Hi, a customer who builds network switches needs a plug-in mains power supply. Each chassis takes two, so a technician can pull a dead one and push in a new one while the other keeps the switch running: one person, no tools, and the output may only come on once the unit is fully home. Plan for 20,000 a year. It must give 60 A at 50 V and 15 A at 3.4 V from 208 to 240 V mains. On 100 to 120 V, 1.3 kW in total is enough. It has to ride through a lost 50 Hz cycle, 20 ms, at full load.

The bay is fixed. It takes a body 100 mm wide and 41 high, with 0.5 to 1.5 mm of air above and beside it. The backplane socket has its mouth 530 mm and its bottom 541 mm behind the bay's front. It takes a nose 63.5 wide and 21 high, with guide ribs, flat contacts 12 x 1.2 at 22.5 pitch (standby, 50 V, return) and five signal pins. The right wall, seen from the front, has a catch slot 10 to 18 mm back and 22 to 25 up. Nothing may stand more than 25 mm out in front, apart from the cord and whatever keeps it in. The cord is the customer's own 16 A C19: its plug body ends 30 to 32 mm from the inlet's face, and it must stay in against a 50 N tug.

Keep it under 2.5 kg. Technicians pull or lean with up to 100 N, and letting go of the bay should take under 30 N. Air comes in at the front at up to 40 °C and leaves at the back at most 20 K warmer. It must meet IEC 62368-1, and the gap round it mustn't leak radio noise. Aim for $200 factory cost. We press sheet metal and assemble electronics; our biggest press is 200 tonnes, and we have no welding line.

The designer's answer:

## What 3 kW in a 41 mm slot asks for

The output is 50 × 60 + 3.4 × 15 = 3,051 W. The semiconductors and wound parts lose 156 W, the fans take up to 30 W, and the boards' copper brings the heat to about 200 W. At 208 V the unit then draws 3,251 / 208 = 15.6 A, just inside the cord's 16 A. Even at a power factor of 1 that leaves only 77 W for further losses, so the current has to be measured. Carrying 200 W away at a 20 K rise takes 200 / (1.13 × 1,006 × 20) = 8.8 l/s of 40 °C air. A lost cycle costs 3,251 × 0.02 = 65 J of stored energy.

## A 40 mm fan between two sheets

Two 40 x 28 fans side by side are 80.4 mm wide and suit the bay, but 41 mm less two 0.8 mm sheets leaves 39.4 mm. A 38 mm frame would fit, but with the same 20 mm hub it loses about 14% of the swept area. I keep the common 40 mm size. The floor is pressed down 0.6 mm under the fans, and the upper sheet has a window over them. The fans then stand from 0.8 to 40.8 mm, 0.2 mm below the outer face. Six tabs bent down from the window's edges hold them by their upper holes.

The 9 mm gaps between fans and walls would let air circle back, so a foam baffle fills each. The vents are 5 mm hexagons at 5.9 pitch, which leaves webs of 0.9 mm, just over the sheet's thickness.

## Boards that hang from the upper sheet

The fans hang from the upper sheet, so with boards on the floor their leads would have to be joined as the case closes. I hang the boards from the upper sheet too, on 4 mm spacers (3.5 mm under the label recess). That leaves the whole inside open for wiring until the base goes on. The price is that heavy parts hang, so they are bedded in silicone as well as soldered.

Three boards hang there: mains filter ahead of the fans, primary behind them, output at the rear. The tallest parts, 31 mm, clear the floor's film by 1.7 mm. Pin ends come within 1.6 mm of the upper steel and the live sinks' screw heads within 1.1 mm, too close for mains, so 0.5 mm polycarbonate films line the sheets. An M4 stud bonds the inlet's earth to the case.

## Storage and cooling in parallel lanes

Six 330 µF capacitors on a 400 V bus would give ½ × 0.00198 × (400² − 300²) = 69 J down to 300 V, or 21 ms. The bus's 100 Hz ripple can take 1 / (4π × 50) s = 1.6 ms of it, and cans at −20% would last only about 17 ms before ripple. So the boost stage charges the bus to 420 V and the converter runs on down to 280 V: ½ × 0.00158 × (420² − 280²) = 77 J, or 24 ms even with such cans and 22 ms after ripple. The ripple then lifts the bus by 3,251 / (4π × 50 × 0.00158 × 420) = 8 V, to 428 V; the cans are rated for 450 V. The cans are 25 mm tall and leave 7.7 mm for their vents to open; 30 mm cans would leave 2.7 mm.

Beside them run two of the three heat sinks; all have their fins along the air. A separate section for each sink would suit its devices better, but the cost target decides for one extrusion, sawn to 110 mm once and 74 mm twice.

## A case without welds

Cover, base and front panel are 0.8 mm galvanised steel from one coil. Sheet of 1.0 mm would add about 158,000 mm² × 0.2 × 7.85e-6 = 0.25 kg and use up the whole mass allowance. At this volume all three earn progressive dies. The cover's outline of about 1.4 m shears at 1,400 × 0.8 × 300 = 336 kN, or 34 tonnes, which leaves the 200-tonne press room for piercing and forming.

Held by screws alone, the base would need a longer row along its left wall. Five hooks there drop into the cover and slide 7.5 mm forward, so three screws a side are enough. One flush M3 screw serves 28 places in the case, in drawn and tapped collars, in bought spacers and blocks, and in the stay behind the handle.

## Letting go of the bay with a thumb

A sliding bolt needs a guide and a coil spring. One riveted leaf of hardened 0.8 mm stainless steel does the job alone: its tongue stands 2.7 mm proud, ramped at the back and square at the front. In the widest gap it still bites 1.2 mm. Pressing the tab bends the leaf inward about 5°, until a notch in the panel stops it with the tongue about 1 mm below the wall's outer face.

The leaf is pre-bent 3.5°, so 8.5° is taken over the 23 mm between its rib and the first rivet. That gives a moment of 145,000 × 0.148 / 23 = 930 Nmm and, at about 58 mm, a thumb force of 16 N.

## Handle and cord

The handle is a 4.5 mm steel rod, bent to a U. A 100 N pull at mid-bar gives at most 100 × 46 / 4 / 8.9 = 129 MPa. A downward 100 N acts 16.75 mm in front of the panel; if one leg took it all, its tapped end would see 1,675 / 8.1 = 207 MPa, under the 235 MPa yield. The perforated panel can't take that moment, so a 3 mm steel stay behind it does.

A strap on the cord would need adjusting at each swap. A sprung wire bail hinged on the inlet drops over the plug's neck instead. Its loop stands 34 mm from the inlet's face, so the plug can back out 2.3 to 4.3 mm. The legs are bent 8° further in than they sit, so they stay in their eyes.

## Contacts that make in order

Each power contact is an angle of 1.2 mm copper whose flat leg the host grips. The return carries 75 A through about 25 mm² at the housing's back wall, 2.9 A/mm². Its four short solder tails carry 6 A/mm². The enable pin is 3 mm shorter than the other signal pins, so it makes last and breaks first. The housing is moulded in glass-filled PBT and screwed to the output board, so plugging loads don't rest on solder alone.

Spring fingers of 0.06 mm stainless steel close the gap to the bay: 19 on top and 7 on the left wall.

## Bought parts and assembly

Fans, C20 inlet, standby switch, semiconductors, magnetics, capacitors and fasteners come from catalogues or winders. Films and baffles are cut on steel-rule dies.

1. Screw the devices to the sinks; build and solder the boards.
2. Fit stud, latch, fans, films and earth lead to the cover.
3. Hang the filter, output and primary boards; screw down the transformer's straps.
4. Mount the finished front panel, plug in its leads, and push the baffles over the wires.
5. Hook on the base, slide it forward and screw it.
6. Snap in the fingers and spring in the bail.

## Check against the brief

- **Bay:** met as drawn; body 100 x 41 mm, nose 63.5 x 21 mm and ending at 540 of 541 mm, tongue 10.5 to 16.5 mm back in the slot's 10 to 18, handle 19 mm out in front of the 25 allowed.
- **Mass:** to be tested. The estimate is 2.27 kg, but the boards' small parts aren't drawn; weigh the first units.
- **Output:** 3,051 W by rating. At 100 V, 16 A × 100 × 0.92 = 1,470 W. Both to be tested.
- **Lost cycle:** to be tested. The sum gives 22 ms after ripple with cans at −20%, but only if the converter holds full load down to 280 V. The bus peaks only 22 V below the cans' rating, so their service life has to be worked out before release.
- **Air:** to be tested. An estimated 11.5 l/s would warm by 15 K, but the front has only about 820 mm² open, so air enters at some 14 m/s. Set that pressure loss against the fans' curve before release; if it's too much, stronger fans are needed, as the panel already has vents wherever its face is free.
- **Release force:** 16 N worked, to be tested.
- **100 N on the handle:** to be tested. The rod holds on paper before its screws' preload, which must be added at the tapped ends; the stay, at about 150 MPa, its screws and the latch need a pull test. The grip is 14.5 mm deep, enough for fingertips.
- **50 N on the cord:** to be tested. The bail fits only this customer's plug.
- **Tool-free swap:** met; bail, latch and handle are all worked by hand.
- **Output on only when home:** to be tested in the customer's socket. The short pin makes last, but where the socket's signal contacts begin decides how close to home that is; we must ask the customer for that.
- **IEC 62368-1:** to be tested. Nothing is sealed against liquid. Creepage and clearance round the live sinks and pins have yet to be worked out.
- **Radio noise:** to be tested; the right wall and the underside have no fingers, and need them if those gaps leak.
- **Cost:** not costed; the $200 needs quotes for the bought parts and dies. One coil, one sink section, one flush screw and catalogue fans serve it.

If one fan stops, the unit signals a fault and hands its load to the other supply.

design.py (build123d, millimetres) builds the pieces and their assembly, and ends with product, the parts list, where each made piece names the folder of its shop programs. Its other words: bodies: what moves as one, the first standing still; joins: how the copies of a body hold; joints: a tree, each at 0 in the pose drawn; holds_by: the pair that keeps a setting, or hand, or load; stops: copies that meet at the end of a range; cables: drawn only; order: each copy with the way it comes from, and how far; show: about six seconds of the product at work; slack: loose by nature, but captive; part_of: the larger machine; in_place: wound, tied or threaded where it sits; limbs: a latch, tab or flap that bends as part of its piece; yearly: how many are made in a year; spec: the ratings, loads, sizes and flows of such a product; tools: tool points with their payload. Part 1 of 2:

FILE: design.py
"""Hot-swap 3 kW AC power supply for a switch chassis. The front is at x = 0, the label face on top."""
from math import asin, degrees, radians, sin, tan

from build123d import *


# Case: its 100 x 41 slides into the switch maker's own bay
CASE_L, CASE_W, CASE_H = 526, 100, 41
SHEET, BEND_R = 0.8, 0.8
BEND = BEND_R + SHEET  # room that a square bend takes
RELIEF_W, RELIEF = 1, BEND + 0.4
HALF, WALL = CASE_W / 2, CASE_W / 2 - SHEET
CEILING = CASE_H - SHEET
SIDE_L = 529  # the walls lead into the bay
STEP, STEP_X, STEP_W = 0.6, (15, 210), 84  # the base's front half stands lower
SKID_L, SKID_W, SKIDS = 150, 6, [(x, s * y) for x, y in ((290, 24), (430, 36)) for s in (-1, 1)]  # ribs carry that level on to the rear
FLOOR = STEP + SHEET
RECESS, RECESS_X, RECESS_W = 0.5, (180, 339), 63  # for the labels
HOOK_X = [35 + 115.5 * i for i in range(5)]
HOOK_W, HOOK_REACH, HOOK_PLAY = 7.5, 2.8, 0.4
HOOK_FLANGE_X, HOOK_FLANGE_Z = 31, 25
BASE_FLANGE_X, BASE_FLANGE_Z = 82, 12
GRILLE_Y, GRILLE_FOOT, GRILLE_Z = (34.2, 47.2), 10, 18.6  # the cover's rear grilles and their feet, the top of the base's
VENT, VENT_PITCH, VENT_RIM = 5, 5.9, 1.6  # hexagons across flats

# Fastenings
M3, M3_CLEAR, COLLAR_H = 3, 3.4, 1
FLUSH_D, FLUSH_HOLE, FLUSH_L = 5.6, 4.4, 5
FILTER_SCREWS = [(35, 29), (67, 22), (59, -42)]
RECESS_SCREW = (330, 9)
PRIMARY_SCREWS = [(125, 42.5), (131.5, -26), (269, -39)]
OUTPUT_SCREWS = [(413, 26.5), (413, -16), (448, 13), (488, 42), (496.5, -39.5)]
BOARD_SCREWS = FILTER_SCREWS + PRIMARY_SCREWS + OUTPUT_SCREWS
PANEL_SCREW_X, PANEL_TOP_Y = 6, 19
PANEL_SIDE_Z, PANEL_FLOOR_Y = 32, (-2, 25)
SIDE_SCREW_X, HOOK_SCREW_Z, BASE_SCREW_Z = (130, 290, 470), 30, 7.5
FOOT_SCREW_X, NEAR_BLOCK_X, FAR_BLOCK_X = 520, 393.5, 226
STUD, STUD_D, STUD_HEAD, STUD_L = (33.5, -24.5), 4, 5.9, 10
DIMPLE_D, DIMPLE = 7, 0.6  # the sheet is too thin to sink the stud's head into
LOCK_T, LUG_T = 0.6, 0.8

PANEL_FLANGE = 11
# IEC 60320 C20: recess 29 x 21, pins 6 x 2, 13 apart, earth 8 off and foremost
INLET_Y, INLET_Z, INLET_FLANGE, INLET_CUT, INLET_BACK = -24.5, 17, (37, 28, 7), (32, 24), 15
C20_RECESS, C20_PIN, C20_PINS, C20_REACH, INLET_TAB = (29, 21, 20), (6, 2), [(-6.5, -4), (6.5, -4), (0, 4)], (16, 19), 8
SWITCH_Y, SWITCH_Z, SWITCH_RIM, SWITCH_CUT, SWITCH_BACK = 40.5, 31, (16.5, 12, 3), (13.5, 8.5), 10.5
GUARD_H, GUARD_T, ROCKER_TILT, SWITCH_TABS, SWITCH_TAB = 7.5, 1.5, 11, (0, 5), 6
LAMP_Y, LAMP_Z, LAMP_D, LAMP_SCREW = 43, (7, 13, 19), 3, (36.5, 18)
LAMP_BOARD_Y, LAMP_BOARD_Z, LAMP_LEAD, LAMP_PINS = (32, 47), (3.5, 23), (34.2, 8.5), [(1.27, 0, 0.9), (-1.27, 0, 0.9)]
HANDLE_D, HANDLE_Y, HANDLE_Z, HANDLE_OUT, HANDLE_R = 4.5, (-18.5, 27.5), 35, 19, 7.5
HANDLE_M, HANDLE_TAP, HANDLE_CLEAR = 2.5, 8, 2.9
STAY_T, STAY_W, STAY_BAR, STAY_SCREW = 3, 7, (33.5, 38.5), (-3.5, 8.5)  # takes the handle's moment off the perforated sheet
# The bail fits the maker's own C19 cord, whose plug body ends 30 to 32 from the inlet's face
BAIL_D, BAIL_X, BAIL_L, BAIL_HALF, BAIL_R = 1.5, -4, 38, 19.5, 2
EYE_DEPTH, BAIL_FREE = 3.4, 8  # each leg is bent so many degrees further in, and presses on its eye's floor
JOG_FROM, JOG_TO, JOG, JOG_ANGLE = 17.5, 32.5, 4.3, 65
LOOP_HALF, LOOP_ANGLE, LOOP_R = 12, 62, 11
BAIL_DROOP = degrees(asin((INLET_Z - BAIL_D / 2) / BAIL_L))  # it hangs to the floor

LEAF_X, LEAF_Z, LEAF_Y = (-8, 80), (4.5, 21.5), -WALL + SHEET / 2
TAB_X, TAB_Z, TAB_KNEE, TAB_FLARE = 2.5, (18.5, 26.5), -1, 6  # level with the tongue, and above the hanging bail
LEAF_ROOT, KINK_L, KINK_H, KINK_R, LEAF_FREE = 58, 10, 1.3, 2, 3.5
RIB_X, RIB_W, RIB_H = (8, 42), 2, 1.2
TONGUE_X, TONGUE_L, TONGUE_LAND, TONGUE_OUT, TONGUE_Z, TONGUE_R = 10.5, 6, 1.5, 2.7, 24, 1.2
LATCH_TRAVEL = 5  # degrees
LATCH_STOP = -WALL + SHEET + LEAF_ROOT * tan(radians(LATCH_TRAVEL))
RIVETS, RIVET_D, RIVET_HOLE, RIVET_HEAD = [(65, 13), (75, 13)], 2.5, 2.6, 3.8

# EMI fingers
FOIL, FOIL_R, CREST_R = 0.06, 0.4, 2  # thin enough to spring back when pressed flat
FINGER_PITCH, FINGER_W, FINGER_HALF, FINGER_SLOPE, FINGER_KNEE = 4.75, 4.25, 5.4, 24, 0.15
FINGER_LIP, SPINE_W, FINGER_SLOT, FINGER_FREE = 1.1, 1.2, (1, 4.8), 4
TOP_FINGERS, TOP_FINGERS_X = 19, 20.5
SIDE_FINGERS, SIDE_FINGERS_X, SIDE_FINGERS_Z = 7, 24.5, 21

# Fans: 40 mm frames, holes on a 32 square. If one stops, the unit signals a fault and hands its load to the chassis's other supply
FAN, FAN_T, FAN_HOLES, FAN_BORE, FAN_HUB = 40, 28, 32, 38, 20
FAN_X, FAN_Y, FAN_Z = 90.5, (-20.2, 20.2), SHEET + FAN / 2
FAN_SCREW_Y = [y + s * FAN_HOLES / 2 for y in FAN_Y for s in (-1, 1)]
FAN_SCREW_Z, FAN_SCREW_L, FAN_TAB_Z, FAN_TAB_R = FAN_Z + FAN_HOLES / 2, 32, 32.8, 0.65
WINDOW_W, FAN_TABS = 81, [(-39.5, -32), (-9, 9), (32, 39.5)]
BAFFLE_T, BAFFLE_X, BAFFLE_LEAD = 7, 114.5, 4
WIRE_WAY, WIRE_WAY_Y, WIRE_WAY_Z = 3.5, 44.5, 14  # a slot, pushed over the wires once they are laid
BAFFLE_Y, BAFFLE_Z = (38.5, 49.7), (0.9, 40.7)  # as cut: fan and wall squeeze it by a fifth

# Rear connector, to the switch maker's own sizes: standby, 50 V and return blades
PLUG_X, PLUG_W, PLUG_Z = (510, 540), 63.5, (19, 40)
PLUG_BACK, PLUG_WALL, DRAFT = 2.4, 1.7, 0.5
NOTCH_X, PLUG_RIB, PLUG_RIB_Z, PLUG_RIB_END = 512, 2, (34, 36), 531
PLUG_SCREWS, PLUG_LUG, PLUG_PILOT, PLUG_SCREW = [(506, -36), (506, 36)], (7, 9), 2.3, (2.9, 9.5)  # two lugs are screwed to the board
NOSE, BLADE_PLAY, SHROUD_T, SHROUD_GAP, SHROUD_END = 0.4, 0.2, 1.2, 2.5, 527
LEAD_IN = (13.5, 2, 0.6)
BLADE_T, BLADE_Y, BLADE_X, BLADE_Z = 1.2, [29.5 - 22.5 * i for i in range(3)], (492, 538.5), (24.6, 39)
# Each blade is an angle: the host's clip grips both faces of its flat leg, which stands free in the bay
CONTACT_X, CONTACT_W, CONTACT_R, SHOULDER, TIP = 496, 12, 1.2, 1, (1, 0.3)
TAIL_X, TAIL_W, TAIL_HOLE = [494 + 4.4 * i for i in range(4)], 2.6, 3.1
SIGNAL_X, SIGNAL_Y, SIGNAL_REACH = 503, [12.5 + 2.54 * i for i in range(5)], (18, 21, 21, 21, 21)  # enable is shortest
SIGNAL_PIN, SIGNAL_H, SIGNAL_HOLE = 0.64, 1.3, 1

# Boards hang from the label face with their parts downward
BOARD_T, BOARD_HALF, LEAD_L, FILM = 1.6, 47, 3.5, 0.5
SPACER_H, SPACER_D, SPACER_HOLE = 4, 6, 4.4
BLOCK, BLOCK_PINS = (7, 8, 8), [(x, 6, 1.5) for x in (-2, 2)]  # they hold the primary board's edges to the walls
BOARD_Z = CEILING - SPACER_H
PARTS_Z = BOARD_Z - BOARD_T
FILM_X, OUTPUT_X = (123, 508), (401, PLUG_X[0])
FILTER_OUTLINE = [(28, BOARD_HALF), (28, -1), (41.5, -1), (41.5, -BOARD_HALF), (86, -BOARD_HALF), (86, BOARD_HALF)]
PRIMARY_OUTLINE = [(120, BOARD_HALF), (120, 40.5), (123, 37.5), (123, -BOARD_HALF), (398, -BOARD_HALF), (398, BOARD_HALF)]
FILTER_IN, FILTER_OUT = [(32, 4), (32, 42.5)], [(47, -37), (80, -40)]  # line, neutral
MAINS_TAB, MAINS_TAB_PINS = (0.8, 6.3, 9), [(0, y, 1.4) for y in (-2.5, 2.5)]
PRIMARY_IN, WIRE_HOLE = [(127.5, -42.5), (146, -21)], 2.4
LINKS, FAN_PLUGS, LAMP_PLUG = [(392.5, 32.5), (415, 42.5)], [(433.7, 42.5), (445, 42.5)], (457.3, 42.5)
SWITCH_LEAD, SWITCH_PITCH, LOOM_Y = (467, 43), 2.5, 46.2  # the looms lie inside the way of the base's hooks

# Heat sinks: one extrusion, the devices on its flat face
SINK_H, SPINE_T, FIN_L, FIN_T, FINS = 30, 5, 17, 1, 8
REBATE, FOOT_W = (2, 4), 6  # the foot stands back from the devices' live pads
FOOT_Y = REBATE[0] + FOOT_W / 2
FIN_PITCH = (SINK_H - FIN_T) / (FINS - 1)
DEVICE_Z, FOOT_TAP = FIN_T / 2 + 4.5 * FIN_PITCH, 6
LONG_SINK, LONG_SINK_AT, LONG_DEVICES, LONG_FEET = 110, (187, -10), (28, 0, -20, -40), (47, -30)
SHORT_SINK, SHORT_SINK_AT, SHORT_DEVICES, SHORT_FEET = 74, [(282.5, -10), (454, -26)], [18.5 * (1.5 - i) for i in range(4)], (22, -22)
PAD_T, WASHER_T, TO247, BRIDGE = 0.25, 0.5, (15.9, 5, 21), (30, 4.6, 20)

# Parts on the boards: places, and pins as (x, y, hole) about the part
TO247_PINS = [(x, -2.65, 1.6) for x in (-5.45, 0, 5.45)]
BRIDGE_PINS = [(x, -3, 1.6) for x in (-12.5, -2.5, 5, 12.5)]
BRIDGE_AT, *BOOST_FETS, BOOST_DIODE = [(LONG_SINK_AT[0] - x, LONG_SINK_AT[1]) for x in LONG_DEVICES]
PRIMARY_FETS, RECTIFIERS = [[(x - dx, y) for dx in SHORT_DEVICES] for x, y in SHORT_SINK_AT]
FILTER_CHOKE, FILTER_CHOKES, FILTER_CHOKE_PINS = (33, 17, 30), [(66.25, 21), (66.25, -18)], [(x, y, 2) for x in (13.75, -13.75) for y in (6.5, -6.5)]
BOOST_CHOKE, BOOST_CHOKE_AT, BOOST_CHOKE_PINS = (33, 26, 31), (193, -33), [(12, 9, 2), (-12, 9, 2)]
BULK_D, BULK_H, BULK_PINS = 30, 25, [(0, -5, 2), (0, 5, 2)]  # short cans leave their vents free
BULK_AT = [(FAR_BLOCK_X + side * 17.5 + (i + side) * 31.5, 29.5) for side in (-1, 1) for i in (-1, 0, 1)]
TANK_CHOKE, TANK_CHOKE_AT, TANK_CHOKE_PINS = (26, 24, 22), (306, -33), [(9, 8, 2), (-9, 8, 2)]
MAIN_CORE, MAIN_AT, MAIN_PINS = (44, 42, 31), (366.5, -25), [(18, -12, 2), (18, 12, 2)]
STRAP, STRAP_X, STRAP_Y, STRAP_HOLE, POST_H = (1.5, 8), 39, (-15, -5, 5, 15), 3.8, 12  # the centre tap has two
AUX_CORE, AUX_AT = (27, 26, 25), (357, 32)
AUX_PINS = [(11.5, y, 1.3) for y in (-9, -3, 4, 9)] + [(-11.5, y, 1.3) for y in (6, -6)]

LOW, HIGH = (Align.CENTER, Align.CENTER, Align.MIN), (Align.CENTER, Align.CENTER, Align.MAX)
UP, DOWN, FRONT, REAR, NEAR, FAR = (0, 0, 1), (0, 0, -1), (-1, 0, 0), (1, 0, 0), (0, -1, 0), (0, 1, 0)
mid = lambda pair: (pair[0] + pair[1]) / 2
span = lambda pair: pair[1] - pair[0]
corners = lambda xs, ys: [(xs[0], ys[1]), (xs[0], ys[0]), (xs[1], ys[0]), (xs[1], ys[1])]
facing = lambda at, way: Plane(origin=at, z_dir=way).location
hang = lambda x, y: Pos(x, y, PARTS_Z) * Rot(0, 180, 0)
on_panel = lambda y, z: Plane(origin=(0, y, z), x_dir=NEAR, z_dir=FRONT).location
pins_at = lambda places, pins: [(x - dx, y + dy, d) for x, y in places for dx, dy, d in pins]
flank = lambda x: (x, FINGER_KNEE + (FINGER_HALF - abs(x)) * tan(radians(FINGER_SLOPE)))
feet_at = lambda at, feet: [(at[0] - dx, at[1] + FOOT_Y) for dx in feet]

# Flush screws as (place, way of the head)
TOP_SCREWS = [((x, y, CASE_H), UP) for x, y in BOARD_SCREWS] + [((*RECESS_SCREW, CASE_H - RECESS), UP)]
PANEL_TO_COVER = [((PANEL_SCREW_X, PANEL_TOP_Y, CASE_H), UP), ((PANEL_SCREW_X, -HALF, PANEL_SIDE_Z), NEAR)]
BASE_TO_COVER = [((x, -HALF, BASE_SCREW_Z), NEAR) for x in SIDE_SCREW_X]
COVER_TO_BASE = [((x, HALF, HOOK_SCREW_Z), FAR) for x in SIDE_SCREW_X]
PANEL_TO_BASE = [((PANEL_SCREW_X, y, STEP), DOWN) for y in PANEL_FLOOR_Y]
FEET_TO_BASE = [((FOOT_SCREW_X, s * mid(GRILLE_Y), STEP), DOWN) for s in (-1, 1)]
BLOCKS_AT = [(NEAR_BLOCK_X, -WALL), (FAR_BLOCK_X, WALL - SHEET)]
BLOCK_HOLES = [[(x, s * y, d) for x, y, d in BLOCK_PINS] for s in (1, -1)]
COVER_TO_BLOCKS = [((x, y + way[1] * SHEET, PARTS_Z - BLOCK[2] / 2), way) for (x, y), way in zip(BLOCKS_AT, (NEAR, FAR))]
LAMP_TO_PANEL, STAY_TO_PANEL = [((0, *LAMP_SCREW), FRONT)], [((0, *STAY_SCREW), FRONT)]
FAN_COLLARS = [((FAN_X + FAN_T - SHEET, y, FAN_SCREW_Z), FRONT) for y in FAN_SCREW_Y]
RIVET_SEATS = [((x, -HALF, z), NEAR) for x, z in RIVETS]
STUD_SEAT = [((*STUD, CASE_H), DOWN)]
PRIMARY_FEET = feet_at(LONG_SINK_AT, LONG_FEET) + feet_at(SHORT_SINK_AT[0], SHORT_FEET)
OUTPUT_FEET = feet_at(SHORT_SINK_AT[1], SHORT_FEET)
STRAPS_AT = [(MAIN_AT[0] + STRAP_X, MAIN_AT[1] + y) for y in STRAP_Y]

# Outlines, and the corners of bent rods
FILM_OUTLINE, OUTPUT_OUTLINE = (corners(xs, (-BOARD_HALF, BOARD_HALF)) for xs in (FILM_X, OUTPUT_X))
LAMP_OUTLINE = corners(LAMP_BOARD_Y, LAMP_BOARD_Z)
FINGER_ROOT = flank(FINGER_HALF - 0.5)
HANDLE_PATH = [(x, y, 0) for x, y in ((0, HANDLE_Y[0]), (HANDLE_D / 2 - HANDLE_OUT, HANDLE_Y[0]), (HANDLE_D / 2 - HANDLE_OUT, HANDLE_Y[1]), (0, HANDLE_Y[1]))]
JOG_RUN = JOG / tan(radians(JOG_ANGLE))
BAIL_LEG = [(0, INLET_FLANGE[0] / 2 - EYE_DEPTH), (0, BAIL_HALF), (-JOG_FROM, BAIL_HALF), (-JOG_FROM - JOG_RUN, BAIL_HALF + JOG),
            (-JOG_TO + JOG_RUN, BAIL_HALF + JOG), (-JOG_TO, BAIL_HALF), (-BAIL_L, BAIL_HALF), (-BAIL_L, LOOP_HALF)]
# The far leg mirrors the near one
BAIL_PATH = [(x, -y, 0) for x, y in BAIL_LEG] + [(-BAIL_L, 0, LOOP_HALF * tan(radians(LOOP_ANGLE)))] + [(x, y, 0) for x, y in BAIL_LEG[::-1]]
BAIL_RADII = [BAIL_R] * 7 + [LOOP_R] + [BAIL_R] * 7


def strip(points, t=SHEET, r=BEND_R):
    """Section of sheet that is bent at these points of its middle, to one inside radius or a list of them."""
    points = [Vector(p) for p in points]
    ways = [(b - a).normalized() for a, b in zip(points, points[1:])]
    half = lambda way: Vector(-way.Y, way.X) * t / 2
    with BuildSketch() as section:
        with BuildLine():
            for s in (-1, 1):
                at = points[0] + half(ways[0]) * s
                for corner, a, b, radius in zip(points[1:], ways, ways[1:], r if isinstance(r, list) else [r] * len(ways)):
                    setback = (radius + t / 2) * tan(radians(a.get_angle(b) / 2))
                    leg = Line(at, corner - a * setback + half(a) * s)
                    at = TangentArc(leg @ 1, corner + b * setback + half(b) * s, tangent=a) @ 1
                Line(at, points[-1] + half(ways[-1]) * s)
            for i in (0, -1):
                Line(points[i] - half(ways[i]), points[i] + half(ways[i]))
        make_face()
    return section.sketch


def patch(xs, ys, r=0):
    """A rectangle between two pairs of coordinates."""
    with BuildSketch() as sketch:
        with Locations((mid(xs), mid(ys))):
            RectangleRounded(abs(span(xs)), abs(span(ys)), r) if r else Rectangle(abs(span(xs)), abs(span(ys)))
    return sketch.sketch


def vents(field):
    """A honeycomb of holes, cut to this field; small remnants are left out."""
    box, row = field.bounding_box(), VENT_PITCH * sin(radians(60))
    rows, columns = int(box.size.Y / row), int(2 * box.size.X / VENT_PITCH) + 1
    with BuildSketch() as sketch:
        with Locations([box.center() + ((j - columns / 2) * VENT_PITCH / 2, (i - rows / 2) * row) for i in range(rows + 1) for j in range(i % 2, columns + 1, 2)]):
            RegularPolygon(VENT / 2, 6, major_radius=False, rotation=30)
        add(field, mode=Mode.INTERSECT)
    return Sketch([hole for hole in sketch.faces() if hole.area > VENT ** 2 / 5])


def countersink(seats, d=FLUSH_D, hole=FLUSH_HOLE):
    with Locations([facing(*seat) for seat in seats]):
        Cone(hole / 2, d / 2, (d - hole) / 2, align=HIGH, mode=Mode.SUBTRACT)
        Cylinder(hole / 2, SHEET, align=HIGH, mode=Mode.SUBTRACT)


def collar(seats):
    """A drawn and tapped M3 collar in the second sheet under each screw."""
    with Locations([facing(*seat) * Pos(0, 0, -SHEET) for seat in seats]):
        Cylinder((M3 + SHEET) / 2, SHEET + COLLAR_H, align=HIGH)
        Cylinder(M3 / 2, SHEET + COLLAR_H, align=HIGH, mode=Mode.SUBTRACT)


def oblong(length, width, r=2):
    return patch((-length / 2, length / 2), (-width / 2, width / 2), r)


def emboss(at, way, shape, h):
    """A flat-topped form, pressed from the face at this place toward that way."""
    for depth, mode in ((SHEET, Mode.ADD), (0, Mode.SUBTRACT)):
        top = Plane(origin=at, x_dir=REAR, z_dir=way).offset(depth + h)
        extrude(top * shape.face(), -h, taper=-45, mode=mode)


def finger_slots(count):
    return [(s * (FINGER_HALF + FOIL / 2), (i - (count - 1) / 2) * FINGER_PITCH) for i in range(0, count, 2) for s in (-1, 1)]

def make_cover():
    top, foot, rear = CASE_H - SHEET / 2, FLOOR + SHEET / 2, CASE_L - RELIEF
    with BuildPart() as cover:
        with BuildSketch(Plane.YZ):
            add(strip([(-HALF + SHEET / 2, STEP), (-HALF + SHEET / 2, top), (WALL - SHEET / 2, top), (WALL - SHEET / 2, HOOK_FLANGE_Z)]))
        extrude(amount=rear)
        with BuildSketch(Plane.XZ.offset(WALL)):  # the wall's nose
            add(patch((rear - 5, SIDE_L), (STEP, CASE_H - RELIEF), 1))
        extrude(amount=SHEET)
        with BuildSketch(Plane.XY.offset(CASE_H)):  # where the hook flange is left out
            add(patch((0, HOOK_FLANGE_X), (WALL - RELIEF, HALF)))
            with Locations([(x, 0) for x in HOOK_X]):
                add(patch((HOOK_W - HOOK_PLAY, 2 * HOOK_W + HOOK_PLAY), (HALF - HOOK_REACH - HOOK_PLAY, HALF)))
        extrude(amount=-CASE_H, mode=Mode.SUBTRACT)
        with BuildSketch(Plane.XY.offset(CASE_H)):  # seats into which the base's hooks slide
            with Locations([(x, 0) for x in HOOK_X]):
                add(patch((-HOOK_PLAY, HOOK_W), (HALF - HOOK_REACH - HOOK_PLAY, HALF)))
        extrude(amount=-BEND - HOOK_PLAY, mode=Mode.SUBTRACT)
        with BuildSketch(Plane.XY.offset(CEILING)):
            add(patch((0, HOOK_FLANGE_X - RELIEF_W), (0, HALF), 0.5))
        extrude(amount=SHEET)
        with BuildSketch(Plane.XY.offset(CEILING)):  # fan window and connector notch
            add(patch((FAN_X - 0.4, FAN_X + FAN_T + 0.4), (-WINDOW_W / 2, WINDOW_W / 2)))
            for a, b in FAN_TABS:
                add(patch((FAN_X - RELIEF, FAN_X + FAN_T + RELIEF), (a - RELIEF_W, b + RELIEF_W), 0.4))
            add(patch((NOTCH_X, SIDE_L), (-PLUG_W / 2, PLUG_W / 2), 0.5))
        extrude(amount=SHEET, mode=Mode.SUBTRACT)
        for a, b in FAN_TABS:
            with BuildSketch(Plane.XZ.offset(-b)):
                for face, s in ((FAN_X, -1), (FAN_X + FAN_T, 1)):
                    add(strip([(face + s * RELIEF, top), (face + s * SHEET / 2, top), (face + s * SHEET / 2, FAN_TAB_Z)], r=FAN_TAB_R))
            extrude(amount=b - a)
        fillet(cover.edges().filter_by(Axis.X).filter_by_position(Axis.Z, FAN_TAB_Z - 0.1, FAN_TAB_Z + 0.1), 3)
        with Locations([facing((FAN_X, y, FAN_SCREW_Z), REAR) for y in FAN_SCREW_Y]):
            Hole(M3_CLEAR / 2, SHEET)
        with BuildSketch([Plane.XZ.offset(-y) for y in (GRILLE_Y[1], -GRILLE_Y[0])]):  # rear grilles
            add(strip([(rear, top), (CASE_L - SHEET / 2, top), (CASE_L - SHEET / 2, foot), (CASE_L - GRILLE_FOOT, foot)]))
        extrude(amount=span(GRILLE_Y))
        with BuildSketch(Plane.XZ.offset(WALL)):  # the tongue's slot
            add(patch((TONGUE_X - 0.5, TONGUE_X + TONGUE_L + 0.5), (LEAF_Z[1], TONGUE_Z + 0.4), 0.4))
        extrude(amount=SHEET, mode=Mode.SUBTRACT)
        emboss((mid(RECESS_X), 0, CASE_H), DOWN, oblong(span(RECESS_X), RECESS_W), RECESS)
        countersink(RIVET_SEATS, RIVET_HEAD, RIVET_HOLE)
        emboss(*STUD_SEAT[0], Face(Wire.make_circle(DIMPLE_D / 2)), DIMPLE)
        with Locations((*STUD, CASE_H)):
            Hole(STUD_D / 2)
        countersink(TOP_SCREWS + PANEL_TO_COVER + BASE_TO_COVER + COVER_TO_BLOCKS)
        collar(COVER_TO_BASE + FAN_COLLARS + FEET_TO_BASE)
        with BuildSketch(Plane.XY.offset(CEILING)):
            with Locations([(TOP_FINGERS_X + x, y) for x, y in finger_slots(TOP_FINGERS)]):
                RectangleRounded(*FINGER_SLOT, 0.1)
        extrude(amount=SHEET, mode=Mode.SUBTRACT)
        with BuildSketch([Plane.YZ.offset(CASE_L) * Pos(s * mid(GRILLE_Y), 0) for s in (-1, 1)]):
            add(vents(patch((VENT_RIM - span(GRILLE_Y) / 2, span(GRILLE_Y) / 2 - VENT_RIM), (FLOOR + BEND + VENT_RIM, CASE_H - BEND - VENT_RIM))))
        extrude(amount=-SHEET, mode=Mode.SUBTRACT)
    return cover.part


def make_base():
    floor, wall, rear, grille = STEP + SHEET / 2, HALF - SHEET / 2, CASE_L - RELIEF, GRILLE_Y[0] - HOOK_PLAY
    with BuildPart() as base:
        with BuildSketch(Plane.YZ):
            add(strip([(-WALL + SHEET / 2, BASE_FLANGE_Z), (-WALL + SHEET / 2, floor), (wall, floor), (wall, CEILING)]))
        extrude(amount=rear)
        with BuildSketch(Plane.XZ.offset(-HALF)):  # the wall's nose
            add(patch((rear - 5, SIDE_L), (STEP + RELIEF, CEILING), 1))
        extrude(amount=SHEET)
        with BuildSketch(Plane.XY):  # room for the latch
            add(patch((0, BASE_FLANGE_X), (-HALF, -WALL + RELIEF)))
        extrude(amount=BASE_FLANGE_Z, mode=Mode.SUBTRACT)
        with BuildSketch(Plane.XY.offset(STEP)):
            add(patch((0, BASE_FLANGE_X - RELIEF_W), (-WALL, 0), 0.5))
            add(patch((rear - 5, CASE_L), (GRILLE_Y[0] + RELIEF_W, HALF - RELIEF - RELIEF_W), 0.5))
            add(patch((rear - 5, CASE_L), (-WALL + RELIEF + RELIEF_W, -GRILLE_Y[0] - RELIEF_W), 0.5))
        extrude(amount=SHEET)
        with BuildSketch(Plane.XZ.offset(-HALF)):  # hook reliefs, finger slots
            with Locations([(x, 0) for x in HOOK_X]):
                add(patch((-RELIEF_W, HOOK_W + RELIEF_W), (CASE_H - RELIEF, CASE_H), 0.4))
            with Locations([(SIDE_FINGERS_X + x, SIDE_FINGERS_Z + z) for x, z in finger_slots(SIDE_FINGERS)]):
                RectangleRounded(*FINGER_SLOT, 0.1)
        extrude(amount=SHEET, mode=Mode.SUBTRACT)
        with BuildSketch([Plane.YZ.offset(x) for x in HOOK_X]):
            add(strip([(wall, CASE_H - RELIEF), (wall, CASE_H - SHEET / 2), (HALF - HOOK_REACH, CASE_H - SHEET / 2)]))
        extrude(amount=HOOK_W)
        with BuildSketch(Plane.XZ.offset(-grille)):  # rear grille
            add(strip([(rear, floor), (CASE_L - SHEET / 2, floor), (CASE_L - SHEET / 2, GRILLE_Z)]))
        extrude(amount=2 * grille)
        with BuildSketch(Plane.YZ.offset(CASE_L)):
            add(vents(patch((VENT_RIM - grille, grille - VENT_RIM), (STEP + BEND + VENT_RIM, GRILLE_Z - VENT_RIM))))
        extrude(amount=-SHEET, mode=Mode.SUBTRACT)
        emboss((mid(STEP_X), 0, FLOOR), DOWN, oblong(span(STEP_X), STEP_W), STEP)
        for at in SKIDS:
            emboss((*at, FLOOR), DOWN, oblong(SKID_L, SKID_W), STEP)
        countersink(COVER_TO_BASE + PANEL_TO_BASE + FEET_TO_BASE)
        collar(BASE_TO_COVER)
    return base.part


def make_panel():
    face, low, high, edge = SHEET / 2, FLOOR + RELIEF, CEILING - RELIEF, WALL - RELIEF
    far_flange, near_flange = (low, 21), (TAB_Z[1] + 0.5, high)
    with BuildPart() as panel:
        with BuildSketch(Plane.XZ.offset(-edge)):
            add(strip([(PANEL_FLANGE, CEILING - face), (face, CEILING - face), (face, FLOOR + face), (PANEL_FLANGE, FLOOR + face)]))
        extrude(amount=edge - LATCH_STOP)
        with BuildSketch(Plane.YZ):  # wings; the notch between the near ones stops the latch
            add(patch((0, WALL), (far_flange[1] + RELIEF_W, high), 0.5))
            add(patch((-WALL, 0), (low, TAB_Z[0] - 0.5), 0.5))
            add(patch((-edge, 0), near_flange))
        extrude(amount=SHEET)
        for s, zs in ((1, far_flange), (-1, near_flange)):
            with BuildSketch(Plane.XY.offset(zs[0])):
                add(strip([(face, s * edge), (face, s * (WALL - face)), (PANEL_FLANGE, s * (WALL - face))]))
            extrude(amount=span(zs))
        fillet(panel.edges().filter_by_position(Axis.X, PANEL_FLANGE - 0.1, PANEL_FLANGE + 0.1).filter_by(lambda e: e.length < 1), 1)
        with BuildSketch(Plane.YZ):
            with Locations((INLET_Y, INLET_Z)):
                RectangleRounded(*INLET_CUT, 1)
            with Locations((SWITCH_Y, SWITCH_Z)):
                RectangleRounded(*SWITCH_CUT, 0.4)
            with Locations([(y, HANDLE_Z) for y in HANDLE_Y]):
                Circle(HANDLE_CLEAR / 2)
            with Locations([(LAMP_Y, z) for z in LAMP_Z]):
                Circle(LAMP_D / 2 + 0.25)
            stem, bottom, eye = STAY_SCREW[0] + STAY_W / 2, FLOOR + BEND + VENT_RIM, FLUSH_D / 2 + VENT_RIM  # vents wherever the face is free
            add(vents(patch((stem + 1, HANDLE_Y[1] - STAY_W / 2), (bottom, STAY_BAR[0]))
                      + patch((stem + 1, LAMP_SCREW[0] - eye), (bottom, HANDLE_Z - STAY_W / 2))
                      + patch((stem + 1, LAMP_Y - LAMP_D / 2 - VENT_RIM), (bottom, LAMP_SCREW[1] - eye))))
            add(vents(patch((VENT_RIM - edge, HANDLE_Y[0] - STAY_W / 2), (INLET_Z + INLET_FLANGE[1] / 2, CEILING - BEND - VENT_RIM))))
        extrude(amount=SHEET, mode=Mode.SUBTRACT)
        countersink(LAMP_TO_PANEL + STAY_TO_PANEL)
        collar(PANEL_TO_COVER + PANEL_TO_BASE)
    return panel.part


def make_stay():
    (y, z), half = STAY_SCREW, STAY_W / 2
    with BuildPart() as stay:
        with BuildSketch(Plane.YZ):
            add(patch(HANDLE_Y, STAY_BAR))
            with Locations([(y, HANDLE_Z) for y in HANDLE_Y]):
                Rectangle(STAY_W, STAY_W)
            add(patch((y - half, y + half), (z - half, HANDLE_Z)))
            fillet(vertices(), 0.9)
            with Locations([(y, HANDLE_Z) for y in HANDLE_Y]):
                Circle(HANDLE_CLEAR / 2, mode=Mode.SUBTRACT)
            with Locations(STAY_SCREW):
                Circle(M3 / 2, mode=Mode.SUBTRACT)
        extrude(amount=STAY_T)
    return stay.part


def make_latch():
    kink = [(LEAF_ROOT, LEAF_Y), (LEAF_ROOT - KINK_L / 2, LEAF_Y + KINK_H), (LEAF_ROOT - KINK_L, LEAF_Y)]
    flare = Vector(TAB_KNEE, LEAF_Y) + Vector(2 * LEAF_X[0], 0).rotate(Axis.Z, TAB_FLARE)
    tip, tongue = -HALF - TONGUE_OUT, TONGUE_Z - SHEET / 2
    with BuildPart() as latch:
        with BuildSketch():
            add(strip([(LEAF_X[1], LEAF_Y), *kink, (TAB_KNEE, LEAF_Y), flare], r=KINK_R))
        extrude(amount=CASE_H)
        with BuildSketch(Plane.XZ):  # leaf and press tab
            add(patch((TAB_X, LEAF_X[1]), LEAF_Z, 1.5))
            add(patch((LEAF_X[0], TONGUE_X - RELIEF_W), TAB_Z, 2))
            with Locations(RIVETS):
                Circle(RIVET_HOLE / 2, mode=Mode.SUBTRACT)
        extrude(amount=CASE_W, mode=Mode.INTERSECT)
        with BuildSketch(Plane.YZ.offset(TONGUE_X)):
            add(strip([(LEAF_Y, LEAF_Z[1]), (LEAF_Y, tongue), (tip, tongue)], r=TONGUE_R))
        extrude(amount=TONGUE_L)
        with BuildSketch():  # the lead-in ramp begins inside the wall
            Polygon((TONGUE_X + TONGUE_LAND, tip), (TONGUE_X + TONGUE_L, tip), (TONGUE_X + TONGUE_L, -HALF + 0.3), align=None)
        extrude(amount=CASE_H, mode=Mode.SUBTRACT)
        emboss((mid(RIB_X), -WALL, mid(LEAF_Z)), FAR, oblong(span(RIB_X), RIB_W, RIB_W / 2 - 0.1), RIB_H)
    return latch.part


def make_fingers(count):
    """An arched strip: every second finger hooks through the case, the others press on it."""
    hook = lambda s: [(s * (FINGER_HALF - FINGER_LIP), -SHEET - FOIL / 2), (s * FINGER_HALF, -SHEET - FOIL / 2), flank(s * FINGER_HALF)]
    tip = FINGER_HALF + (FINGER_KNEE - FOIL / 2) / tan(radians(FINGER_SLOPE))
    half = (count - 1) * FINGER_PITCH / 2 + FINGER_W / 2
    with BuildPart() as fingers:
        with BuildSketch([Plane.XZ.offset(i * FINGER_PITCH - half) for i in range(0, count, 2)]):
            add(strip([*hook(-1), flank(0), *hook(1)[::-1]], FOIL, [FOIL_R, FOIL_R, CREST_R, FOIL_R, FOIL_R]))
        extrude(amount=FINGER_W)
        with BuildSketch([Plane.XZ.offset(i * FINGER_PITCH - half) for i in range(1, count, 2)]):
            add(strip([flank(-tip), flank(0), FINGER_ROOT], FOIL, CREST_R))
        extrude(amount=FINGER_W)
        with BuildSketch(Plane.XZ):
            with Locations(FINGER_ROOT):
                Rectangle(SPINE_W, FOIL, rotation=-FINGER_SLOPE, align=(Align.MAX, Align.CENTER))
        extrude(amount=half, both=True)
    return fingers.part


def make_top_fingers():
    return make_fingers(TOP_FINGERS)


def make_side_fingers():
    return make_fingers(SIDE_FINGERS)


def bent_rod(points, radii, d):
    with BuildPart() as rod:
        with BuildLine() as path:
            FilletPolyline(*points, radius=radii)
        with BuildSketch(Plane(origin=points[0], z_dir=Vector(points[1]) - Vector(points[0]))):
            Circle(d / 2)
        sweep(path=path.wire())
    return rod.part


def make_handle():
    with BuildPart() as handle:
        add(bent_rod(HANDLE_PATH, HANDLE_R, HANDLE_D))
        with Locations([facing((0, y, 0), REAR) for y in HANDLE_Y]):
            Hole(HANDLE_M / 2, HANDLE_TAP)
    return handle.part


def make_bail():
    return bent_rod(BAIL_PATH, BAIL_RADII, BAIL_D)


def blade_section(play=0):
    return strip([(0, BLADE_Z[1] + play / 2), (0, BLADE_Z[0]), (-CONTACT_W - play / 2, BLADE_Z[0])], BLADE_T + play, CONTACT_R - play / 2)


def make_connector_housing():
    depth = span(PLUG_X) - PLUG_BACK
    grow = depth * tan(radians(DRAFT))
    roof = PLUG_Z[1] - span(PLUG_X) * tan(radians(DRAFT))
    ends = [y + BLADE_T / 2 + PLUG_WALL for y in BLADE_Y[1:]] + [PLUG_WALL - PLUG_W / 2]
    back, pins_z, lug_z = Plane.YZ.offset(PLUG_X[0]), PARTS_Z - SIGNAL_H, (PARTS_Z - PLUG_LUG[1], PARTS_Z)
    with BuildPart() as housing:
        with BuildSketch(back):
            add(patch((-PLUG_W / 2, PLUG_W / 2), PLUG_Z, 1))
        extrude(amount=span(PLUG_X), taper=DRAFT)
        chamfer(housing.edges().group_by(Axis.X)[-1], NOSE)
        with BuildSketch(back):  # guide ribs
            for s in (-1, 1):
                add(patch((s * (PLUG_W / 2 - 1), s * (PLUG_W / 2 + PLUG_RIB)), PLUG_RIB_Z))
        extrude(amount=PLUG_RIB_END - PLUG_X[0], taper=DRAFT)
        for s, (x, y) in zip((-1, 1), PLUG_SCREWS):  # lugs under the board, each on an ear of the back wall
            with BuildSketch(back):
                add(patch((s * (PLUG_W / 2 - 1), y + s * PLUG_LUG[0] / 2), lug_z))
            extrude(amount=PLUG_BACK, taper=DRAFT)
            with BuildSketch(back):
                add(patch((y - PLUG_LUG[0] / 2, y + PLUG_LUG[0] / 2), lug_z))
            extrude(amount=x - PLUG_LUG[0] / 2 - PLUG_X[0], taper=DRAFT)
        with Locations([(*at, PARTS_Z) for at in PLUG_SCREWS]):
            Hole(PLUG_PILOT / 2, PLUG_LUG[1])
        for y, end in zip(BLADE_Y, ends):  # each bay, and the slot over its blade
            side = y + (BLADE_T + BLADE_PLAY) / 2 + grow
            with BuildSketch(Plane.YZ.offset(PLUG_X[1])):
                add(patch((end - grow, side), (PLUG_Z[0] + PLUG_WALL - grow, PLUG_Z[1] - PLUG_WALL + grow), 0.7))
                add(patch((2 * y - side, side), (mid(PLUG_Z), CASE_H)))
            extrude(amount=-depth, taper=DRAFT, mode=Mode.SUBTRACT)
            with BuildSketch(Plane.XZ.offset(-y)):
                with Locations((PLUG_X[1], roof)):
                    Polygon((0, -LEAD_IN[2]), (0, LEAD_IN[2]), (-2 * LEAD_IN[1], LEAD_IN[2]), align=None)
            extrude(amount=LEAD_IN[0], mode=Mode.SUBTRACT)
        floor, side = pins_z - SHROUD_GAP - SHROUD_T, SIGNAL_Y[-1] + SHROUD_GAP + SHROUD_T
        with BuildSketch(back):  # a shroud leads the host's socket onto the signal pins
            add(patch((ends[0] - 0.5, side), (floor, floor + SHROUD_T)))
            add(patch((side - SHROUD_T, side), (floor, BLADE_Z[1])))
        extrude(amount=SHROUD_END - PLUG_X[0], taper=DRAFT)
        with BuildSketch(Plane.YZ.offset(SHROUD_END)):
            add(patch((ends[0], side - SHROUD_T / 2), (floor + SHROUD_T / 2, PLUG_Z[1] - PLUG_WALL)))
        extrude(amount=-SHROUD_T, taper=30, mode=Mode.SUBTRACT)
        with BuildSketch(back):  # ways for blades and pins
            with Locations([(y, 0) for y in BLADE_Y]):
                add(blade_section(BLADE_PLAY))
            with Locations([(y, pins_z) for y in SIGNAL_Y]):
                Circle(SIGNAL_HOLE / 2)
        extrude(amount=PLUG_BACK, mode=Mode.SUBTRACT)
    return housing.part


def make_blade_blank():
    heel = BLADE_Z[0] + BLADE_T / 2 + CONTACT_R + RELIEF_W
    with BuildPart() as blade:
        with BuildSketch(Plane.YZ.offset(BLADE_X[0])):
            add(blade_section())
        extrude(amount=span(BLADE_X))
        with BuildSketch(Plane.XZ):
            add(patch((BLADE_X[0] - 1, PLUG_X[0]), (PARTS_Z, CASE_H)))  # the part under the board
            add(patch((BLADE_X[0] - 1, CONTACT_X), (0, heel), 0.6))
        extrude(amount=CASE_W, both=True, mode=Mode.SUBTRACT)
        with BuildSketch(Plane.XZ):
            with Locations([(x, PARTS_Z) for x in TAIL_X]):
                RectangleRounded(TAIL_W, 2 * LEAD_L, 0.6)
        extrude(amount=BLADE_T / 2, both=True)
        with BuildSketch(Plane.XY.offset(BLADE_Z[0])):  # a shoulder bears on the housing's back wall
            add(patch((CONTACT_X, PLUG_X[0]), (-CONTACT_W - SHOULDER, -CONTACT_W / 2), 0.6))
        extrude(amount=BLADE_T / 2, both=True)
        fillet(blade.edges().filter_by(Axis.Y).group_by(Axis.X)[-1].sort_by(Axis.Z)[-1], 1.5)
    return blade.part


def make_blade():
    with BuildPart() as blade:
        add(make_blade_blank())
        with BuildSketch(Plane.XZ.offset(BLADE_T / 2 + CONTACT_R)):  # the flat leg's tip tapers on both faces
            for s in (-1, 1):
                face = BLADE_Z[0] + s * BLADE_T / 2
                Polygon((BLADE_X[1] - TIP[0], face), (BLADE_X[1], face), (BLADE_X[1], face - s * TIP[1]), align=None)
        extrude(amount=CONTACT_W, mode=Mode.SUBTRACT)
    return blade.part

def make_sink(length, devices, feet):
    with BuildPart() as sink:
        with BuildSketch(Plane.YZ):
            add(patch((0, SPINE_T), (REBATE[1], SINK_H)))
            add(patch((REBATE[0], REBATE[0] + FOOT_W), (0, 2 * FIN_PITCH + FIN_T)))
            with Locations([(0, i * FIN_PITCH) for i in range(FINS)]):
                add(patch((REBATE[0], SPINE_T + FIN_L), (0, FIN_T)))
            fillet(vertices(), 0.4)
        extrude(amount=length / 2, both=True)
        with Locations([facing((x, 0, DEVICE_Z), NEAR) for x in devices]):
            Hole(M3 / 2, SPINE_T + 1)
        with Locations([facing((x, FOOT_Y, 0), DOWN) for x in feet]):
            Hole(M3 / 2, FOOT_TAP)
    return sink.part


def make_long_sink():
    return make_sink(LONG_SINK, LONG_DEVICES, LONG_FEET)


def make_short_sink():
    return make_sink(SHORT_SINK, SHORT_DEVICES, SHORT_FEET)


def make_board(outline, spacers, holes):
    """A bare board, its solder side on z = 0."""
    with BuildPart() as board:
        with BuildSketch(Plane(origin=(0, 0, BOARD_T), x_dir=REAR, z_dir=DOWN)):
            Polygon(*outline, align=None)
            fillet(vertices(), 1)
            holes = holes + [(*at, SPACER_HOLE) for at in spacers]
            for size in {d for *_, d in holes}:
                with Locations([(x, y) for x, y, d in holes if d == size]):
                    Circle(size / 2, mode=Mode.SUBTRACT)
        extrude(amount=BOARD_T)
    return board.part


def make_filter_board():
    return make_board(FILTER_OUTLINE, FILTER_SCREWS, pins_at(FILTER_CHOKES, FILTER_CHOKE_PINS) + pins_at(FILTER_OUT, MAINS_TAB_PINS) + [(*at, WIRE_HOLE) for at in FILTER_IN])


def make_primary_board():
    parts = [([BRIDGE_AT], BRIDGE_PINS), (BOOST_FETS + [BOOST_DIODE] + PRIMARY_FETS, TO247_PINS), ([BOOST_CHOKE_AT], BOOST_CHOKE_PINS),
             (BULK_AT, BULK_PINS), ([TANK_CHOKE_AT], TANK_CHOKE_PINS), ([MAIN_AT], MAIN_PINS), ([AUX_AT], AUX_PINS),
             (PRIMARY_IN, [(0, 0, WIRE_HOLE)]), (PRIMARY_FEET, [(0, 0, M3_CLEAR)]), *[([at], pins) for at, pins in zip(BLOCKS_AT, BLOCK_HOLES)]]
    return make_board(PRIMARY_OUTLINE, PRIMARY_SCREWS + [RECESS_SCREW], [hole for part in parts for hole in pins_at(*part)])


def make_output_board():
    holes = pins_at(RECTIFIERS, TO247_PINS) + [(*at, M3_CLEAR) for at in OUTPUT_FEET + PLUG_SCREWS]
    holes += [(x, y, TAIL_HOLE) for x in TAIL_X for y in BLADE_Y] + [(SIGNAL_X, y, SIGNAL_HOLE) for y in SIGNAL_Y]
    return make_board(OUTPUT_OUTLINE, OUTPUT_SCREWS + STRAPS_AT, holes)


def make_lamp_board():
    return make_board(LAMP_OUTLINE, [LAMP_SCREW], pins_at([(LAMP_Y, z) for z in LAMP_Z], LAMP_PINS))


def make_film(outline, spacers):
    with BuildPart() as film:
        with BuildSketch():
            Polygon(*outline, align=None)
            for x, y in spacers:  # a hole for each spacer; near the edge a notch
                with Locations((x, y)):
                    if x < outline[0][0] + 5:
                        Rectangle(2 * SPACER_D + 4, 2 * SPACER_D, mode=Mode.SUBTRACT)
                    elif abs(y) > BOARD_HALF - 7:
                        SlotCenterPoint((0, y / abs(y) * SPACER_D), (0, 0), SPACER_D + 1, mode=Mode.SUBTRACT)
                    else:
                        Circle(SPACER_D / 2 + 0.5, mode=Mode.SUBTRACT)
        extrude(amount=FILM)
    return film.part


def make_filter_film():
    return make_film(FILTER_OUTLINE, FILTER_SCREWS)


def make_top_film():
    return make_film(FILM_OUTLINE, PRIMARY_SCREWS + [RECESS_SCREW] + OUTPUT_SCREWS)


def make_floor_film():
    return make_film(FILM_OUTLINE, [])


def make_baffle():
    with BuildPart() as baffle:
        with BuildSketch():
            add(patch(BAFFLE_Y, BAFFLE_Z))
            chamfer(vertices().group_by(Axis.Y)[0].sort_by(Axis.X)[-1], BAFFLE_LEAD)  # the base's wall rides up here
            SlotCenterPoint((WIRE_WAY_Y, CASE_H), (WIRE_WAY_Y, WIRE_WAY_Z), WIRE_WAY, mode=Mode.SUBTRACT)
            fillet(vertices(), 1)
        extrude(amount=BAFFLE_T / 2, both=True)
    return baffle.part


# Bought parts

def cross_recess(top, size):
    with BuildSketch(Plane.XY.offset(top), mode=Mode.PRIVATE) as cross:
        Rectangle(size, size / 4)
        Rectangle(size / 4, size)
    return extrude(cross.sketch, -size / 2, mode=Mode.PRIVATE)


def make_flush_screw():
    with BuildPart() as screw:
        Cone(FLUSH_HOLE / 2, FLUSH_D / 2, (FLUSH_D - FLUSH_HOLE) / 2, align=HIGH)
        Cylinder(M3 / 2, FLUSH_L, align=HIGH)
        add(cross_recess(0, 2.6), mode=Mode.SUBTRACT)
    return screw.part


def make_pan_screw(d, length):
    head, h = {2.5: (5, 2.1), 2.9: (5.5, 2.4), 3: (5.6, 2.4)}[d]
    with BuildPart() as screw:
        Cylinder(head / 2, h, align=LOW)
        fillet(screw.edges().sort_by(Axis.Z)[-1], h / 2)
        Cylinder(d / 2, length, align=HIGH)
        add(cross_recess(h, 0.9 * d), mode=Mode.SUBTRACT)
    return screw.part


def make_rivet():
    with BuildPart() as rivet:
        Cone(RIVET_HOLE / 2, RIVET_HEAD / 2, (RIVET_HEAD - RIVET_HOLE) / 2, align=HIGH)
        Cylinder(RIVET_D / 2, 2 * SHEET, align=HIGH)
        with Locations((0, 0, -2 * SHEET)):
            Cylinder(RIVET_HEAD / 2, 1, align=HIGH)
    return rivet.part


def make_stud():
    with BuildPart() as stud:
        Cylinder(STUD_HEAD / 2, DIMPLE, align=HIGH)
        Cylinder(STUD_D / 2, STUD_L, align=HIGH)
    return stud.part


def make_wave_washer():
    with BuildPart() as washer:
        Cylinder(3.5, WASHER_T, align=LOW)
        Hole(1.6)
    return washer.part


def make_lock_washer():
    with BuildPart() as washer:
        with BuildSketch():
            Circle(4)
            Circle(2.15, mode=Mode.SUBTRACT)
            with PolarLocations(2.15, 8):
                Rectangle(1.8, 0.8, mode=Mode.SUBTRACT)
        extrude(amount=LOCK_T)
    return washer.part


def make_lug():
    with BuildPart() as lug:
        with BuildSketch():
            Circle(4.25)
            add(patch((0, 8), (-1.7, 1.7)))
            Circle(2.15, mode=Mode.SUBTRACT)
        extrude(amount=LUG_T)
        with BuildSketch(Plane.YZ.offset(7)):
            with Locations((0, 2)):
                Circle(2)
                Circle(1.2, mode=Mode.SUBTRACT)
        extrude(amount=5)
    return lug.part


def make_nut():
    with BuildPart() as nut:
        with BuildSketch():
            RegularPolygon(3.5, 6, major_radius=False)
            Circle(STUD_D / 2, mode=Mode.SUBTRACT)
        extrude(amount=3.2)
    return nut.part


def make_spacer(h):
    with BuildPart() as spacer:
        Cylinder(SPACER_D / 2, h, align=LOW)
        Cylinder(SPACER_HOLE / 2 - 0.1, 1.4, align=HIGH)
        Hole(M3 / 2)
    return spacer.part


def make_edge_block():
    with BuildPart() as block:
        Box(*BLOCK, align=(Align.CENTER, Align.MIN, Align.MIN))
        with Locations(facing((0, 0, BLOCK[2] / 2), NEAR)):
            Hole(M3 / 2)
        leads(BLOCK_PINS)
    return block.part


def make_mains_tab():
    with BuildPart() as tab:
        Box(*MAINS_TAB, align=LOW)
        chamfer(tab.edges().filter_by(Axis.X).group_by(Axis.Z)[-1], 1)
        leads(MAINS_TAB_PINS)
    return tab.part


def make_fan_frame():
    with BuildPart() as frame:
        with BuildSketch():
            RectangleRounded(FAN, FAN, 1)
            Circle(FAN_BORE / 2, mode=Mode.SUBTRACT)
            with GridLocations(FAN_HOLES, FAN_HOLES, 2, 2):
                Circle(M3_CLEAR / 2, mode=Mode.SUBTRACT)
        extrude(amount=FAN_T)
        with BuildSketch(Plane.XY.offset(FAN_T)):  # motor seat and vanes
            Circle(FAN_HUB / 2)
            with PolarLocations(FAN_BORE / 2 - 4.5, 4, 45):
                Rectangle(10, 1.2)
        extrude(amount=-8)
        Cylinder(1.5, FAN_T, align=LOW)
        with PolarLocations(FAN / 2, 4):  # shallow panels in the sides
            with Locations((0, 0, FAN_T / 2 + 1)):
                Box(0.6, 27, 17, mode=Mode.SUBTRACT)
    return frame.part


def make_fan_rotor():
    with BuildPart() as rotor:
        with PolarLocations(FAN_HUB / 2 + 3, 5):
            with Locations((0, 0, 10)):
                Box(12, 1, 19, rotation=(40, 0, 0))
        Cylinder(FAN_BORE / 2 - 0.5, FAN_T, align=LOW, mode=Mode.INTERSECT)
        with Locations((0, 0, 1)):
            Cylinder(FAN_HUB / 2, FAN_T - 9.1, align=LOW)
        Hole(1.53)
    return rotor.part


def snap_wedges(half, width):
    """Two catches that spring out behind the panel."""
    with BuildPart() as wedges:
        with BuildSketch(Plane.XZ):
            Polygon((half - 0.5, -SHEET), (half - 0.5, -7), (half + 0.6, -SHEET), align=None)
            mirror(about=Plane.YZ)
        extrude(amount=width / 2, both=True)
    return wedges.part


def make_inlet():
    with BuildPart() as inlet:
        with BuildSketch():
            RectangleRounded(*INLET_FLANGE[:2], 2)
        extrude(amount=INLET_FLANGE[2])
        with BuildSketch():
            RectangleRounded(INLET_CUT[0] - 0.2, INLET_CUT[1] - 0.2, 1)
        extrude(amount=-INLET_BACK)
        add(snap_wedges(INLET_CUT[0] / 2, 8))
        with BuildSketch(Plane.XY.offset(INLET_FLANGE[2])):
            RectangleRounded(*C20_RECESS[:2], 3.5)
        extrude(amount=-C20_RECESS[2], mode=Mode.SUBTRACT)
        with Locations(C20_PINS):
            Box(*C20_PIN, INLET_BACK, align=HIGH, mode=Mode.SUBTRACT)
        with Locations([facing((s * INLET_FLANGE[0] / 2, 0, -BAIL_X), (s, 0, 0)) for s in (-1, 1)]):  # the bail's eyes
            Hole(BAIL_D / 2 + 0.3, EYE_DEPTH)
    return inlet.part


def make_inlet_pin(reach):
    with BuildPart() as pin:
        with Locations((0, 0, -INLET_BACK)):
            Box(*C20_PIN, INLET_BACK + INLET_FLANGE[2] - C20_RECESS[2] + reach, align=LOW)
            chamfer(pin.faces().sort_by(Axis.Z)[-1].edges(), 0.6)
            Box(C20_PIN[0], 0.8, INLET_TAB, align=HIGH)
    return pin.part


def make_switch():
    length, width, rim = SWITCH_RIM
    with BuildPart() as switch:
        with BuildSketch(Plane.XZ):  # rim with two guards
            with BuildLine():
                Polyline((-length / 2, rim + 1), (-length / 2, 0), (length / 2, 0), (length / 2, rim + 1))
                ThreePointArc((length / 2, rim + 1), (0, GUARD_H), (-length / 2, rim + 1))
            make_face()
        extrude(amount=width / 2, both=True)
        with Locations((0, 0, rim)):
            Box(length, width - 2 * GUARD_T, GUARD_H, align=LOW, mode=Mode.SUBTRACT)
        Box(SWITCH_CUT[0] - 0.3, SWITCH_CUT[1] - 0.3, SWITCH_BACK, align=HIGH)
        add(snap_wedges(SWITCH_CUT[0] / 2, 4))
        with Locations((0, 0, -2)):
            Box(12, 7, GUARD_H, align=LOW, mode=Mode.SUBTRACT)
        with Locations(facing((0, 0, rim - 1), FAR)):
            Cylinder(0.65, 10, mode=Mode.SUBTRACT)
        with Locations([(x, 0, -SWITCH_BACK) for x in SWITCH_TABS]):
            Box(0.8, 2.8, SWITCH_TAB, align=HIGH)
    return switch.part


def make_rocker():
    with BuildPart() as rocker:
        with BuildSketch(Plane.XZ):
            Circle(5.8)
            Polygon((0, 2), (-6, 3.2), (-6, -2), (6, -2), (6, 3.2), align=None, mode=Mode.INTERSECT)
        extrude(amount=3.3, both=True)
        Cylinder(0.6, 9.8, rotation=(90, 0, 0))
    return rocker.part


def make_lamp():
    with BuildPart() as lamp:
        Cylinder(LAMP_D / 2, 5.2, align=LOW)
        fillet(lamp.edges().sort_by(Axis.Z)[-1], 1.4)
        Cylinder(1.9, 1, align=LOW)
        leads(LAMP_PINS)
    return lamp.part


def leads(pins, top=0.5):
    for x, y, hole in pins:
        with Locations((x, y, top)):
            Cylinder(hole / 2 - 0.15, top + LEAD_L, align=HIGH)


def make_device(size, pins, back, hole_h):
    """A flat power package; its screw hole stands hole_h above its lower edge."""
    with BuildPart() as device:
        with Locations((0, -back - size[1] / 2, DEVICE_Z - hole_h)):
            Box(*size, align=LOW)
        with Locations(facing((0, 0, DEVICE_Z), FAR)):
            Hole(M3_CLEAR / 2)
        leads(pins, DEVICE_Z - hole_h)
    return device.part


def make_pad():
    with BuildPart() as pad:
        with BuildSketch(Plane.XZ):
            add(patch((-9, 9), (REBATE[1] / 2, SINK_H - 2)))
            with Locations((0, DEVICE_Z)):
                Circle(M3_CLEAR / 2, mode=Mode.SUBTRACT)
        extrude(amount=PAD_T)
    return pad.part


def make_toroid(size, pins):
    length, width, height = size
    with BuildPart() as choke:
        with BuildSketch(Plane.XZ):
            with Locations((0, (height + 1) / 2)):
                Circle((height - 1) / 2)
                Circle(4.5, mode=Mode.SUBTRACT)
        extrude(amount=width / 2 - 0.5, both=True)
        fillet(choke.edges().filter_by(GeomType.CIRCLE), 3.5)
        Box(length, width, 2, align=LOW)
        leads(pins)
    return choke.part
